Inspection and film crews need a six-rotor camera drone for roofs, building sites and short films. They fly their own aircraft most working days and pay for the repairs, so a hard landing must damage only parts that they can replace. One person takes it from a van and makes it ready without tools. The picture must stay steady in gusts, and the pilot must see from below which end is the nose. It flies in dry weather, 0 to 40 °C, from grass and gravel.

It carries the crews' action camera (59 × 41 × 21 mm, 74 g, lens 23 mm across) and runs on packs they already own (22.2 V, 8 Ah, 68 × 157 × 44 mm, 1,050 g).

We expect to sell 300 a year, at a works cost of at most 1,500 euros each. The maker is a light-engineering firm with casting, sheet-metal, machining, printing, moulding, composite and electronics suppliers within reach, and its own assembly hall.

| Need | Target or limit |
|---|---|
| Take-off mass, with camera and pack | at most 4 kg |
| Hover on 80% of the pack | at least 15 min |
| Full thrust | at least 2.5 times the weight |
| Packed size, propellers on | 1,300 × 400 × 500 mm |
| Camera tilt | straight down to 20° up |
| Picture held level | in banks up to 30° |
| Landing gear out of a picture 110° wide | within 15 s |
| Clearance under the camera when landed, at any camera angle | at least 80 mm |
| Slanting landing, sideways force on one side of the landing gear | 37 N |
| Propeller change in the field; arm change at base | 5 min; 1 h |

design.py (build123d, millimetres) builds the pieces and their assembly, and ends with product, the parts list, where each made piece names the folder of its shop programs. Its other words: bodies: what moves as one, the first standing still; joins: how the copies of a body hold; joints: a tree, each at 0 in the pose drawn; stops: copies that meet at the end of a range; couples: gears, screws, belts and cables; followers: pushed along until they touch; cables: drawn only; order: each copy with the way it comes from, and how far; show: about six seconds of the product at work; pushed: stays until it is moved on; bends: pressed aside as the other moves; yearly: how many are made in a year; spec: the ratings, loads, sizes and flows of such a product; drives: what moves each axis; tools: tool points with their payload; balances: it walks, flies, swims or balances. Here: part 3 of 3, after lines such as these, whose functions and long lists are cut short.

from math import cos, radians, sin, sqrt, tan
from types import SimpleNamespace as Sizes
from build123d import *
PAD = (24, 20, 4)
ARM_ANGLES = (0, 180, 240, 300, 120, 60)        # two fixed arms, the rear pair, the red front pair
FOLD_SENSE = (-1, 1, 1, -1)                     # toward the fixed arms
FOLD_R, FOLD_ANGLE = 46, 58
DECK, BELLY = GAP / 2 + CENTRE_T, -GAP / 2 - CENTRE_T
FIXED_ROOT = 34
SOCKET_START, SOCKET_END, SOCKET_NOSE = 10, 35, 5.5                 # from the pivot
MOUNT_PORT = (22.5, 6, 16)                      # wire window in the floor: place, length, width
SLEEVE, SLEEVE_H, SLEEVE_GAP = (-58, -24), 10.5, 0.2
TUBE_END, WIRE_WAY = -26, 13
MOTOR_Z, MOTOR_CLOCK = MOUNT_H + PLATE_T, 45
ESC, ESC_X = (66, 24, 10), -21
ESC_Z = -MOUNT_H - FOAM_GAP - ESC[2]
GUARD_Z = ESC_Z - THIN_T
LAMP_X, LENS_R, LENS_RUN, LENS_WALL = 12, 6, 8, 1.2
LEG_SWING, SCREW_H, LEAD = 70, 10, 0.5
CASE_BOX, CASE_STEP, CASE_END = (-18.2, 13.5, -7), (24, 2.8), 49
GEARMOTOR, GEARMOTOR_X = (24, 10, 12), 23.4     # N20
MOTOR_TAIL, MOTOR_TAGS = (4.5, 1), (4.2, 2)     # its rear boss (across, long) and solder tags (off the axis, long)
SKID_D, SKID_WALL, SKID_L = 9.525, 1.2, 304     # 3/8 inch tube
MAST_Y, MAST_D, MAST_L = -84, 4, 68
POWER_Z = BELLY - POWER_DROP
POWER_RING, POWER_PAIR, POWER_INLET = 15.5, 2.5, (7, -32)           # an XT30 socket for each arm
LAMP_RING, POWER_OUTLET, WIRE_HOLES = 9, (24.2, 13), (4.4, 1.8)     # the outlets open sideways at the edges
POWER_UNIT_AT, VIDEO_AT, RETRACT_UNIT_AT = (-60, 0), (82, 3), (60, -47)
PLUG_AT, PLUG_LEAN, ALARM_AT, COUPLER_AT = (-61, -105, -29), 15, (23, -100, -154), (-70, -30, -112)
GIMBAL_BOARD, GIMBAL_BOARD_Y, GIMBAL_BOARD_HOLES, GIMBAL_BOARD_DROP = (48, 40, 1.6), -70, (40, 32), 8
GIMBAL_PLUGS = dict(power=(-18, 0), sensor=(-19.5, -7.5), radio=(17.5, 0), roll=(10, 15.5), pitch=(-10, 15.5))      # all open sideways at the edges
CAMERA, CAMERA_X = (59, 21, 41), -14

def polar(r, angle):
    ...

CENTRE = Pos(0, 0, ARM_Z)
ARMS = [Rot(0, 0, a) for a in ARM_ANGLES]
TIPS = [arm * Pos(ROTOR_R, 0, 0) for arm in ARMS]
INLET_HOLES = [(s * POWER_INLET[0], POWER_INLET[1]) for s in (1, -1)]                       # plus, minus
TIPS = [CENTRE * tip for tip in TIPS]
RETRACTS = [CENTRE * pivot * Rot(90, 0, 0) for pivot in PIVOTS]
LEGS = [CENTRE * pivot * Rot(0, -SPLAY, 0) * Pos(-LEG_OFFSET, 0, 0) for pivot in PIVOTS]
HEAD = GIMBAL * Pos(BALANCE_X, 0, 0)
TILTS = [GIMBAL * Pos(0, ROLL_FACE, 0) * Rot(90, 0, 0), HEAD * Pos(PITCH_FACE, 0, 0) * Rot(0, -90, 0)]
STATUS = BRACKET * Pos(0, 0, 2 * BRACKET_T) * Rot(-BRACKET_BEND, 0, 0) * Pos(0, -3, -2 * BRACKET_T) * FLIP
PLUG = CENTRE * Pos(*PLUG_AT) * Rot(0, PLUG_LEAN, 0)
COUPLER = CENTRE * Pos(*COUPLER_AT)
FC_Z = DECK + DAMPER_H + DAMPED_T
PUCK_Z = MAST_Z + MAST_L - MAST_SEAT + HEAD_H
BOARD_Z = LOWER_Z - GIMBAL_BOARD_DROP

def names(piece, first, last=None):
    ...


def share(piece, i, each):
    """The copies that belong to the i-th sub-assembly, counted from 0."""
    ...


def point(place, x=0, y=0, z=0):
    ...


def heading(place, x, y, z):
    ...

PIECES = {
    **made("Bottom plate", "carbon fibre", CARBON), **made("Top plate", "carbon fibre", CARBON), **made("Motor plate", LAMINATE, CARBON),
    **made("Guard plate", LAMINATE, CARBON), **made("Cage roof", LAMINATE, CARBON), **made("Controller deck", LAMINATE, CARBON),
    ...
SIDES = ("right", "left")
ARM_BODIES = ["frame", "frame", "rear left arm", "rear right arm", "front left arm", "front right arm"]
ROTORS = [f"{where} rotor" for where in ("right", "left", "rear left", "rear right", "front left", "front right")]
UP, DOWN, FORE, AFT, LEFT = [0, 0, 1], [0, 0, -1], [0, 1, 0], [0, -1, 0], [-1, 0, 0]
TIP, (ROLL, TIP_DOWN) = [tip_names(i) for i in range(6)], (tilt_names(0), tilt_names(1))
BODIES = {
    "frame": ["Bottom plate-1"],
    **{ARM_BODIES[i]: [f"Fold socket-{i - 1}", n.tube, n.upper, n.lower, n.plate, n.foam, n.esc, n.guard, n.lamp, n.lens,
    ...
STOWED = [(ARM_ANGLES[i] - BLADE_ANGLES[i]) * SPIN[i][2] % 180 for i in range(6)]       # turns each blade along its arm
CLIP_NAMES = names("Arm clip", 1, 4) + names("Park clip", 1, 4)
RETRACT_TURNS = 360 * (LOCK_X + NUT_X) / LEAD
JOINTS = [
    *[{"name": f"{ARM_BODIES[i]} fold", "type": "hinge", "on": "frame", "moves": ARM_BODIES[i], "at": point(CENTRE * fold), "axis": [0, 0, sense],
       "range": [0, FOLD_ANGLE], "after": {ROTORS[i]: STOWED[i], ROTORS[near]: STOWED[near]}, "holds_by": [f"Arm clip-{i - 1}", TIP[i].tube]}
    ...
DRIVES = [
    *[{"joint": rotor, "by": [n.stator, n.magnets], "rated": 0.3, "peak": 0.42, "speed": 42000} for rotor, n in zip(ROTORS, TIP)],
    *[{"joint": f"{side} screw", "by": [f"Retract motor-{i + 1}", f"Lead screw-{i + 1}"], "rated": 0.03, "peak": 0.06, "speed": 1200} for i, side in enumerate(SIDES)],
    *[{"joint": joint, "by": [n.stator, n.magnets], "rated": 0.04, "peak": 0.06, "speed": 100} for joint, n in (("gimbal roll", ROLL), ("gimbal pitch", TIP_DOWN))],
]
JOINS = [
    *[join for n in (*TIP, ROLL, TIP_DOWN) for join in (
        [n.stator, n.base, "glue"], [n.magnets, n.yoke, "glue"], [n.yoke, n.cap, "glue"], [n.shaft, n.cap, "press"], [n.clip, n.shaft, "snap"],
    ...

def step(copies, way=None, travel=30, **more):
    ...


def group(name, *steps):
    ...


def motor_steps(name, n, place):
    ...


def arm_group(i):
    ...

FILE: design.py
def leg_group(i):
    r, leg, k, side = RETRACTS[i], LEGS[i], i + 1, SIDES[i]
    open_side, foot = heading(r, 0, 0, 1), heading(leg, 0, 0, -1)
    near, far = share("Skid ball", i, 2)
    return group(f"{side} leg unit",
                 group(f"{side} retract drive", step([f"Retract motor-{k}", f"Lead screw-{k}"]), step(f"Thrust collar-{k}", heading(r, -1, 0, 0), 45),
                       step(f"Barrel nut-{k}", heading(r, -1, 0, 0), 45), step(f"Trunnion-{k}", DOWN)),
                 step(f"Retract case-{k}"), step(f"@{side} retract drive", open_side), step(f"Spring washer-{k}", open_side), step(f"Retract cover-{k}", open_side),
                 step(share("Case screw", i, 3), open_side), step(f"Pivot pin-{k}", open_side), step(f"Pin clip-{k}", DOWN),
                 step(f"Leg tube-{k}", foot, 40), *[step(s, heading(leg, way, 0, 0)) for s, way in zip(share("Leg screw", i, 2), (-1, 1))],
                 step(f"Skid tee-{k}", foot), step(f"Skid-{k}", FORE, SKID_L), step(f"Tee screw-{k}", heading(leg, 1, 0, 0)),
                 step(near, heading(leg, 0, -1, 0)), step(far, heading(leg, 0, 1, 0)))


ORDER = [
    *[group(f"clip {k + 1}", step(CLIP_NAMES[k]), step(share("Clip insert", k, 2), UP), step(share("Clip insert", k + 8, 2), DOWN)) for k in range(8)],
    step("Bottom plate-1"), *[step(f"@clip {k + 1}", UP) for k in range(8)],
    step(names("Lower clamp", 1, 4), UP), step(names("Fold socket", 1, 4), UP), step(names("Pivot bush", 1, 4), UP),
    step(names("Bottom screw", 1, 24) + names("Bush screw", 1, 4), DOWN),
    step("Lamp bracket-1", UP), step(names("Bracket bolt", 1, 2), UP), step(names("Bracket nut", 1, 2), DOWN),
    *[s for i, side in enumerate(SIDES) for s in (leg_group(i), step(f"@{side} leg unit", DOWN))],
    step(names("Nut bar", 1, 4), UP), step(names("Retract screw", 1, 8), DOWN),
    step(names("Power spacer", 1, 4), DOWN), step(names("Power spacer screw", 1, 4), UP), step("Power board-1", DOWN), step(names("Power board screw", 1, 4), DOWN),
    step(names("Tray post", 1, 8), DOWN), step(names("Tray screw", 1, 8), UP),
    *[s for i in range(6) for s in (arm_group(i), step("@" + ROTORS[i].replace("rotor", "arm unit"), UP if i < 2 else heading(TIPS[i], 1, 0, 0), 60))],
    step(names("Upper clamp", 1, 4), UP), step(names("Clamp screw", 1, 8), UP),
    group("top deck", step("Top plate-1"), step("Grommet-1", UP), step(names("Deck damper", 1, 4), UP), step("Controller deck-1", UP), step(names("Cage post", 1, 4), UP),
          step(names("Cage screw", 1, 4), DOWN), step("Mast foot-1", UP), step(names("Foot screw", 1, 2), DOWN)),
    step("@top deck", UP), step(names("Top screw", 1, 24) + names("Bush screw", 5, 8), UP),
    step(names("Foam pad", 1, 2), UP), step("Flight controller-1", UP, 50), step("Cage roof-1", UP), step(names("Cage screw", 5, 8), UP),
    step(["Power unit-1", "Retract controller-1", "Mast-1"], UP), step("Mast head-1", UP), step("GPS puck-1", UP),
    group("video", step("Video transmitter-1"), step("Video aerial-1", [1, 0, 0], 10)), step("@video", UP, 12),
    step("Status lamp-1", heading(STATUS, 0, 0, 1)),
    group("tray", step("Battery tray-1"), step(names("Gimbal post", 1, 4), DOWN), step(names("Gimbal post screw", 1, 4), UP), step(names("Foam pad", 3, 6), UP)),
    step("@tray", DOWN), step(names("Tray screw", 9, 16), DOWN), step("Receiver-1", DOWN),
    group("gimbal",
          group("roll motor", *motor_steps("roll", ROLL, TILTS[0])), group("pitch motor", *motor_steps("pitch", TIP_DOWN, TILTS[1])),
          step("Gimbal column-1"), step("@roll motor", AFT), step(ROLL.screws, FORE), step("Roll arm-1", FORE), step("Set screw-1", UP),
          step("@pitch motor", LEFT), step(TIP_DOWN.screws, [1, 0, 0]),
          group("camera cradle", step("Cradle-1"), step("Inertial sensor-1", LEFT)), step("@camera cradle", [1, 0, 0]), step("Set screw-2", FORE),
          group("dampers", step("Lower damper plate-1"), step(names("Gimbal spacer", 1, 4), DOWN), step(names("Gimbal board screw", 1, 4), UP),
                step("Gimbal board-1", DOWN), step(names("Gimbal board nut", 1, 4), DOWN), step(names("Gimbal damper", 1, 4), UP), step("Upper damper plate-1", UP)),
          step("@dampers", UP), step(names("Column screw", 1, 2), UP)),
    step("@gimbal", DOWN), step(names("Gimbal post screw", 5, 8), DOWN),
    step("Camera pad-1", FORE), step("Camera-1", FORE), step("Lens ring-1", FORE), step(names("Ring screw", 1, 2), FORE),
    step("Battery-1", FORE, 170), step("Battery strap-1", in_place="tied"), step("End strap-1", in_place="tied"),
    step(["Main plug-1", "Battery plug-1"], AFT), step("Cell alarm-1", AFT), step("Gimbal plug-1", AFT),
    step([n.propeller for n in TIP], UP), step(names("Propeller screw", 1, 12), UP),
]


# ---------------------------------------------------------------- wiring
INSULATION = dict(black="#161616", red="#e0281e", orange="#f07a1e", yellow="#f2d21e", blue="#2a62d8", white="#ececec", grey="#5c5f64", brown="#7a3220")


def lead(d, colour, *runs, beside=(0, 0, 0)):
    """runs: (body, place, points); at each point the lead heads from the point before toward the one after."""
    way = [(body, Vector(point(place, *xyz)) + beside) for body, place, points in runs for xyz in points]
    heads = [(b[1] - a[1]).normalized() for a, b in zip(way, way[1:])]
    return {"d": d, "finish": f"{INSULATION[colour]} plastic",
            "through": [[body, list(at), list((heads[max(k - 1, 0)] + heads[min(k, len(heads) - 1)]).normalized())] for k, (body, at) in enumerate(way)]}


def cores(d, colours, spread, *runs):
    """Leads side by side, spread in that direction."""
    return [lead(d, colour, *runs, beside=Vector(spread).normalized() * d * (k - (len(colours) - 1) / 2)) for k, colour in enumerate(colours)]


def frame(*points):
    return "frame", CENTRE, points


FC_BACK, FC_PINS = -22.75, FC_Z + PAD[2] + 9
POWER_TOP, PAIR, SERVO, PHASES = POWER_Z + 2, ("red", "black"), ("orange", "red", "brown"), ("black",) * 3
SOCKET = {name: (x, y + GIMBAL_BOARD_Y, BOARD_Z + 2) for name, (x, y) in GIMBAL_PLUGS.items()}
RISER = (57, 24)                                # where leads pass the windows, clear of the folded arms
PAIR_ASIDE, PAIR_HEIGHTS = 6, (-1.5, -4.2)      # a supply pair has one plug, so both leads pass the bush on the inside of the fold

def outlet(x, y):
    """From a socket of the power board, inside the tray post, up through a window of both plates."""
    return [(x * u, y * v, z) for u, v, z in ((*POWER_OUTLET, POWER_TOP), (35, POWER_OUTLET[1], POWER_TOP), (45, 15, -18), (54, 22, -16), (*RISER, -7), (*RISER, 11))]


def arm_lead(i, d, colour, y, z, start, end, paired=False):
    """From the centre, past the pivot bush if there is one, through the tube and down through the mount's floor."""
    arm, body, mouth = CENTRE * ARMS[i], ARM_BODIES[i], FIXED_ROOT if i < 2 else FOLD_R + SOCKET_START
    side, height = 4.6 if y > 0 else -4.6, z
    if paired and i > 1:
        side = PAIR_ASIDE * FOLD_SENSE[i - 2]
        height = PAIR_HEIGHTS[y * side < 0]
    root = [("frame", arm, [(FOLD_R - 12, side, height), (FOLD_R - 3, side, height)])] if i > 1 else []
    return lead(d, colour, *start, *root, (body, arm, [(mouth + 3, y, z), (mouth + 40, y, z)]),
                (body, TIPS[i], [(SLEEVE[0], y, z), (TUBE_END + 3, y, z), (-4, y, z / 2 - 0.6), (15, y, z / 2 - 0.4), *end]))


def arm_leads(i):
    arm, tip, body = CENTRE * ARMS[i], TIPS[i], ARM_BODIES[i]
    port, esc_end, esc_mid = MOUNT_PORT[0], ESC_X + ESC[0] / 2 + 7.5, ESC_Z + ESC[2] / 2
    supply = [arm_lead(i, 2.4, colour, y * 0.8, -2, [("frame", arm, [(POWER_RING, y, POWER_Z), (POWER_RING, y, -9), (POWER_RING + 7, y, -2.6)])],
                       [(port - 0.5, y * 0.8, -3), (port + 3, y, -11), (esc_end, y, esc_mid)], paired=True) for colour, y in zip(PAIR, (POWER_PAIR, -POWER_PAIR))]
    pin, (x, y) = 2 * i - 4, polar(4, ARM_ANGLES[i])
    throttle = arm_lead(i, 1.5, SERVO[i % 3], 2.6, 1.4,
                        [frame((pin, FC_BACK + 2, FC_PINS + 2), (pin + 1, -33, FC_PINS + 12), (pin, -44, FC_PINS + 4), (pin - 4, -40, 19), (pin / 2, -22, 16),
                               (x, y - 5, 16.5), (x, y, DECK - 1)), ("frame", arm, [(6, 1, 5), (12, 2, 2.2), (24, 3, 1.4)])],
                        [(port, 6, -4), (port + 5, 7, -11), (esc_end, 8, esc_mid)])
    lamp = arm_lead(i, 1.4, "black", -2.6, 1.4, [("frame", arm, [(LAMP_RING, 0, POWER_TOP), (LAMP_RING + 1, -1, -9), (POWER_RING, -2, 0), (26, -3, 1.4)])],
                    [(port, -6, -4), (port + 5, -5, -14), (port + 4, -1, GUARD_Z + 1), (port, 0, GUARD_Z - 1.2), (LAMP_X + 3, 0, GUARD_Z - 1)])
    phases = [lead(2, "black", (body, tip, [(2.2 * k, 14, MOTOR_Z + 2.8), (2.2 * k - 1, 21, MOTOR_Z + 1.8), (k - 10, 26 + k, 5 - k), (-36, 24 + k, -2 - 2.2 * k),
                                            (-62, 16 + k, -8 - 2.2 * k), (-69 + k, 7 - 3 * k, -15), (ESC_X - ESC[0] / 2, -4 * k, esc_mid)])) for k in (-1, 0, 1)]
    return [*supply, throttle, lamp, *phases]


def plug_in(name, u, v):
    """Up beside the gimbal board, and level into a socket that opens toward (u, v)."""
    x, y, z = SOCKET[name]
    return [(x + out * u, y + out * v, z - down) for out, down in ((12, 10), (11.5, 3), (7, 0), (0, 0))]


def retract_leads(i, colours, *way):
    """From the retract controller, round the end of the case, to the motor's two tags."""
    tag = GEARMOTOR_X + GEARMOTOR[0] + MOTOR_TAGS[1] / 2
    return [lead(1.2, colour, frame(*way), ("frame", RETRACTS[i], [(CASE_END + 6, SCREW_H, s * 3), (tag, SCREW_H, s * MOTOR_TAGS[0])]), beside=(s * 0.35,) * 3)
            for colour, s in zip(colours, (-1, 1))]


CAMERA_LOOP = ("roll link", HEAD, [(-34, 12, 20), (-54, 0, 17), (-66, -12, 6), (-52, -26, -4), (-34, -44, 10)])
# Rails and what they feed:
#   22.2 V, 90 A in bursts, 21 A in hover: battery - 10 AWG - XT90 plug (the isolator; 90 A steady, 120 A in bursts) - power board -
#            for each arm a 30 A blade fuse in its holder, an XT30 plug and a 16 AWG pair - speed controller (20 A) - three phases to its stator (16 A)
#   22.2 V behind a 3 A fuse of its own: the power unit, so that no accessory can cut off the flight controller
#   12 V, 2 A converter behind a 2 A fuse: gimbal board (two 2.5 A drivers for the 0.5 A roll and pitch stators), video transmitter, six lamp boards
#   5 V, 2 A converter behind a 1 A fuse: retract controller - two gear motors (0.4 A each, cut off at 0.65 A at the end of a stroke)
#   Each voltage leaves the power board by a plug series of its own: JST EH (3 A) at 22.2 V, JST PH (2 A) at 12 V, JST XH (3 A) at 5 V
#   The gimbal board takes its 1.03 A by JST PH (2 A) and the receiver's lead by three-way JST EH; its motors and sensor have PicoBlade plugs (1 A)
#   That lead is a servo lead: ground, the receiver's 5 V on a pin that is left open, and one PPM signal for pitch and roll
#   5 V, 3 A power unit: flight controller, GPS puck, status lamp, receiver
#   Signals: receiver - flight controller - throttle lead to each speed controller; flight controller - retract controller; receiver - gimbal board;
#            inertial sensor - gimbal board; camera (on its own cell) - video transmitter; balance lead - cell alarm
#   There are no brakes, encoders or stop button: the radio disarms the motors.
#   The pack has no cut-off of its own, which would stop the rotors in the air: the cell alarm sounds, and the flight controller lands on low voltage.
CABLES = [
    *[cable for i in range(6) for cable in arm_leads(i)],
    lead(5.5, "red", frame((-23, -78, -60), (-19, -94, -58), (-20, -104, -46), (-33, -105, -33)), ("frame", PLUG, [(13, 0, 5.2)])),
    lead(5.5, "black", frame((-19, -78, -64.5), (-22, -98, -65), (-27, -106, -54), (-38, -105, -43)), ("frame", PLUG, [(13, 0, -5.2)])),
    lead(5.5, "red", ("frame", PLUG, [(-20, 0, 5.2), (-28, 5, 5)]),
         frame((-86, -80, -19), (-66, -60, -19), (-30, -52, -18), (0, -47, -17), (POWER_INLET[0], -37, -17), (*INLET_HOLES[0], POWER_Z))),
    lead(5.5, "black", ("frame", PLUG, [(-20, 0, -5.2), (-32, 6, 0)]), frame((-90, -76, -24), (-68, -52, -25), (-36, -44, -22), (-15, -39, -17), (*INLET_HOLES[1], POWER_Z))),
    *[lead(1.6, colour, frame((24 + 0.4 * k, -78, -62), (23 + 1.5 * k, -90, -66), (22 + 2 * k, -99, -90), (ALARM_AT[0] + 2.5 * k, ALARM_AT[1], ALARM_AT[2] + 25)))
      for k, colour in zip(range(-3, 4), ("white", "black", "white", "yellow", "blue", "red", "yellow"))],
    lead(2.4, "black", frame((-12, MAST_Y + 6, PUCK_Z), (-9, MAST_Y + 6, PUCK_Z - 15), (1, MAST_Y + 6, PUCK_Z - 32), (2, MAST_Y + 22, 30), (-25, -46, 17),
                             (POWER_UNIT_AT[0] + 8, -32, 17), (POWER_UNIT_AT[0] + 6, -18, DECK + 5))),
    lead(3, "grey", frame((-46.5, -6, DECK + 5), (-36, -14, 18), (-28, -36, 18), (-14, -42, 26), (-10, -33, FC_PINS), (-10, FC_BACK + 2, FC_PINS))),
    *cores(1.4, ("white", "red", "black"), (0, 1, 1), frame((10, FC_BACK + 2, FC_PINS - 1), (17, -38, FC_PINS + 2), (28, -44, 27), (35, -46, 17), (46, -47, DECK + 4))),
    lead(2.4, "black", ("frame", STATUS, [(-18, 0, 4), (-27, 0, 3)]),
         frame((-27, -103, 0), (-14, -90, 2), (-6, -72, 4), (-4, -61, 11), (-6, -52, 22), (-7, -36, FC_PINS - 3), (-7, FC_BACK + 2, FC_PINS - 3))),
    *cores(1.4, PAIR, (1, 1, 0), frame(*outlet(-1, 1), (-58, 23, 16), (-60, 19.5, DECK + 5))),
    *cores(1.4, ("yellow", "black"), (1, -1, 0), frame(*outlet(1, 1), (60, 25, 20), (66, 16.5, DECK + 9))),
    *cores(1.4, PAIR, (1, 1, 0), frame(*outlet(1, -1), (56, -30, 17), (56, -38.5, DECK + 4))),
    *retract_leads(0, ("orange", "brown"), (66, -38.5, DECK + 4), (65, -30, 17), (62, -25, 9), (63, -25, -13), (80, -25, -20), (116, -19, -20), (131, -9, -19)),
    *retract_leads(1, PAIR, (61, -38.5, DECK + 4), (61, -32, 16), (59, -27.5, 9), (58, -27.5, -13), (50, -38, -26), (25, -45, -30), (-45, -36, -31), (-100, -22, -27),
                   (-124, -16, -22), (-131, -8, -19)),
    *cores(1.2, SERVO, (1, -1, 0), frame((-28, -60, -100), (-42, -58, -99), (-50, -52, -88), (-49, -44, -50), (-54, -27, -18), (-55, -25, -6), (-55, -25, 11), (-42, -36, 23),
                                         (-18, -38, FC_PINS + 3), (-12, FC_BACK + 2, FC_PINS + 3))),
    *[lead(1.2, "black", frame((-28, y, -98), (-60, y - 2, -114), (x, y - 2, z))) for y, x, z in ((-70, -147, -177), (-66, -121, -165))],        # the receiver's aerials
    *cores(1.5, PAIR, (-1, -1, 0), frame(*outlet(-1, -1)[:2], (-44, -14, -22), (-54, -21, -38), (-66, -26, -70)), ("frame", COUPLER, [(0, 0, 14), (0, 0, 9)])),
    *cores(1.5, PAIR, (-1, -1, 0), ("frame", COUPLER, [(0, 0, -9), (0, 0, -14)]),
           frame((-64, -44, -145), (-44, -60, -152), *plug_in("power", -1, 0)[1:])),
    *cores(1.3, SERVO, (0, 1, 0), frame((22, -66, -101), (40, -68, -100), (49, -70, -110), (38, -72, -128), *plug_in("radio", 1, 0)[2:])),
    *cores(0.9, PHASES, (1, 0, 0), ("frame", TILTS[0], [(7, 7, 2), (13, 13, 1.5)]), frame((12, -45, -162), *plug_in("roll", 0, 1))),
    *cores(0.9, PHASES, (1, 0, 1), ("roll link", TILTS[1], [(7, 7, 1.8), (13, 13, 1.5)]), ("roll link", HEAD, [(-33, -4, 21), (-32, -28, 13), (-29, -41, 10)]),
           frame((-15, -46, -166), *plug_in("pitch", 0, 1))),
    lead(1.3, "black", ("cradle", HEAD, [(-18, -4, -15), (-21, 8, -17), (-24, 19, -2)]), CAMERA_LOOP, frame((-25, -60, -164), *plug_in("sensor", -1, 0))),
    lead(1.2, "black", ("cradle", HEAD, [(CAMERA_X, 4, -12), (-20, 8, -14), (-23, 17, -2)]), CAMERA_LOOP,
         frame((-30, -53, -160), (-45, -55, -152), (-63, -42, -144), (-64, -29, -115), (-62, -26, -70), (-48, -30, -36), (25, -42, -33), (49, -32, -26), (54, -26, -13),
               (54, -26, 10), (60, -21, 20), (VIDEO_AT[0] - 16, -9, DECK + 10)), beside=(0.7, 0.7, 0)),
]


def rotors_at(angle):
    return {rotor: angle for rotor in ROTORS}


def arms_at(angle):
    return {f"{arm} fold": angle for arm in ARM_BODIES[2:]}


def legs_at(angle):
    return {f"{side} screw": angle for side in SIDES}


product = {
    "name": "Hexacopter camera drone",
    "yearly": 300,
    "pieces": PIECES,
    "bodies": BODIES,
    "joins": JOINS,
    "joints": JOINTS,
    "stops": [*[{"joint": f"{ARM_BODIES[i]} fold", "at": at, "between": [TIP[i].tube, CLIP_NAMES[i - 2 + parked]]}
                for i in range(2, 6) for at, parked in ((0, 0), (FOLD_ANGLE, 4))],
              *[{"joint": f"{side} leg", "at": 0, "between": [f"Trunnion-{i + 1}", f"Retract case-{i + 1}"]} for i, side in enumerate(SIDES)]],
    "bends": [[clip, TIP[k % 4 + 2].tube] for k, clip in enumerate(CLIP_NAMES)],
    "followers": [{"joint": f"{side} leg", "between": [f"Trunnion-{i + 1}", f"Barrel nut-{i + 1}"], "pushed": True} for i, side in enumerate(SIDES)],
    "couples": [{"follows": f"{side} nut", "drive": f"{side} screw", "ratio": LEAD / 360, "between": [f"Barrel nut-{i + 1}", f"Lead screw-{i + 1}"]}
                for i, side in enumerate(SIDES)],
    "drives": DRIVES,
    "tools": [{"on": "Cradle-1", "at": point(HEAD, CAMERA_X + CAMERA[0] / 2), "payload_kg": 0.08}],
    "balances": True,
    "cables": CABLES,
    "order": ORDER,
    "show": [{"move": rotors_at(540), "seconds": 0.6, "steady": True},
             {"move": {**rotors_at(1800), **legs_at(RETRACT_TURNS)}, "seconds": 1.4, "steady": True},
             {"move": {**rotors_at(2610), "gimbal pitch": -80, "gimbal roll": 25}, "seconds": 0.9, "steady": True},
             {"move": {**rotors_at(3420), "gimbal pitch": 20, "gimbal roll": -25}, "seconds": 0.9, "steady": True},
             {"move": {**rotors_at(4680), **legs_at(0), "gimbal pitch": 0, "gimbal roll": 0}, "seconds": 1.4, "steady": True},
             {"move": {rotor: 4680 + angle for rotor, angle in zip(ROTORS, STOWED)}, "seconds": 0.4},
             {"move": arms_at(FOLD_ANGLE), "seconds": 0.8}, {"move": arms_at(0), "seconds": 0.8}],
    "spec": {"grams": 3910,
             "volts": 22.2,
             "work": [{"drive": "right screw", "by": "motor", "out": "right leg", "travel": LEG_SWING, "newtons": 200, "rated": 30}],
             "loads": [*[{"on": n.plate, "newtons": 21, "way": UP} for n in (TIP[0], TIP[2])],      # peak thrust of one rotor
                       {"on": "Skid tee-1", "newtons": 37, "way": [1, 0, 0]}]},
}
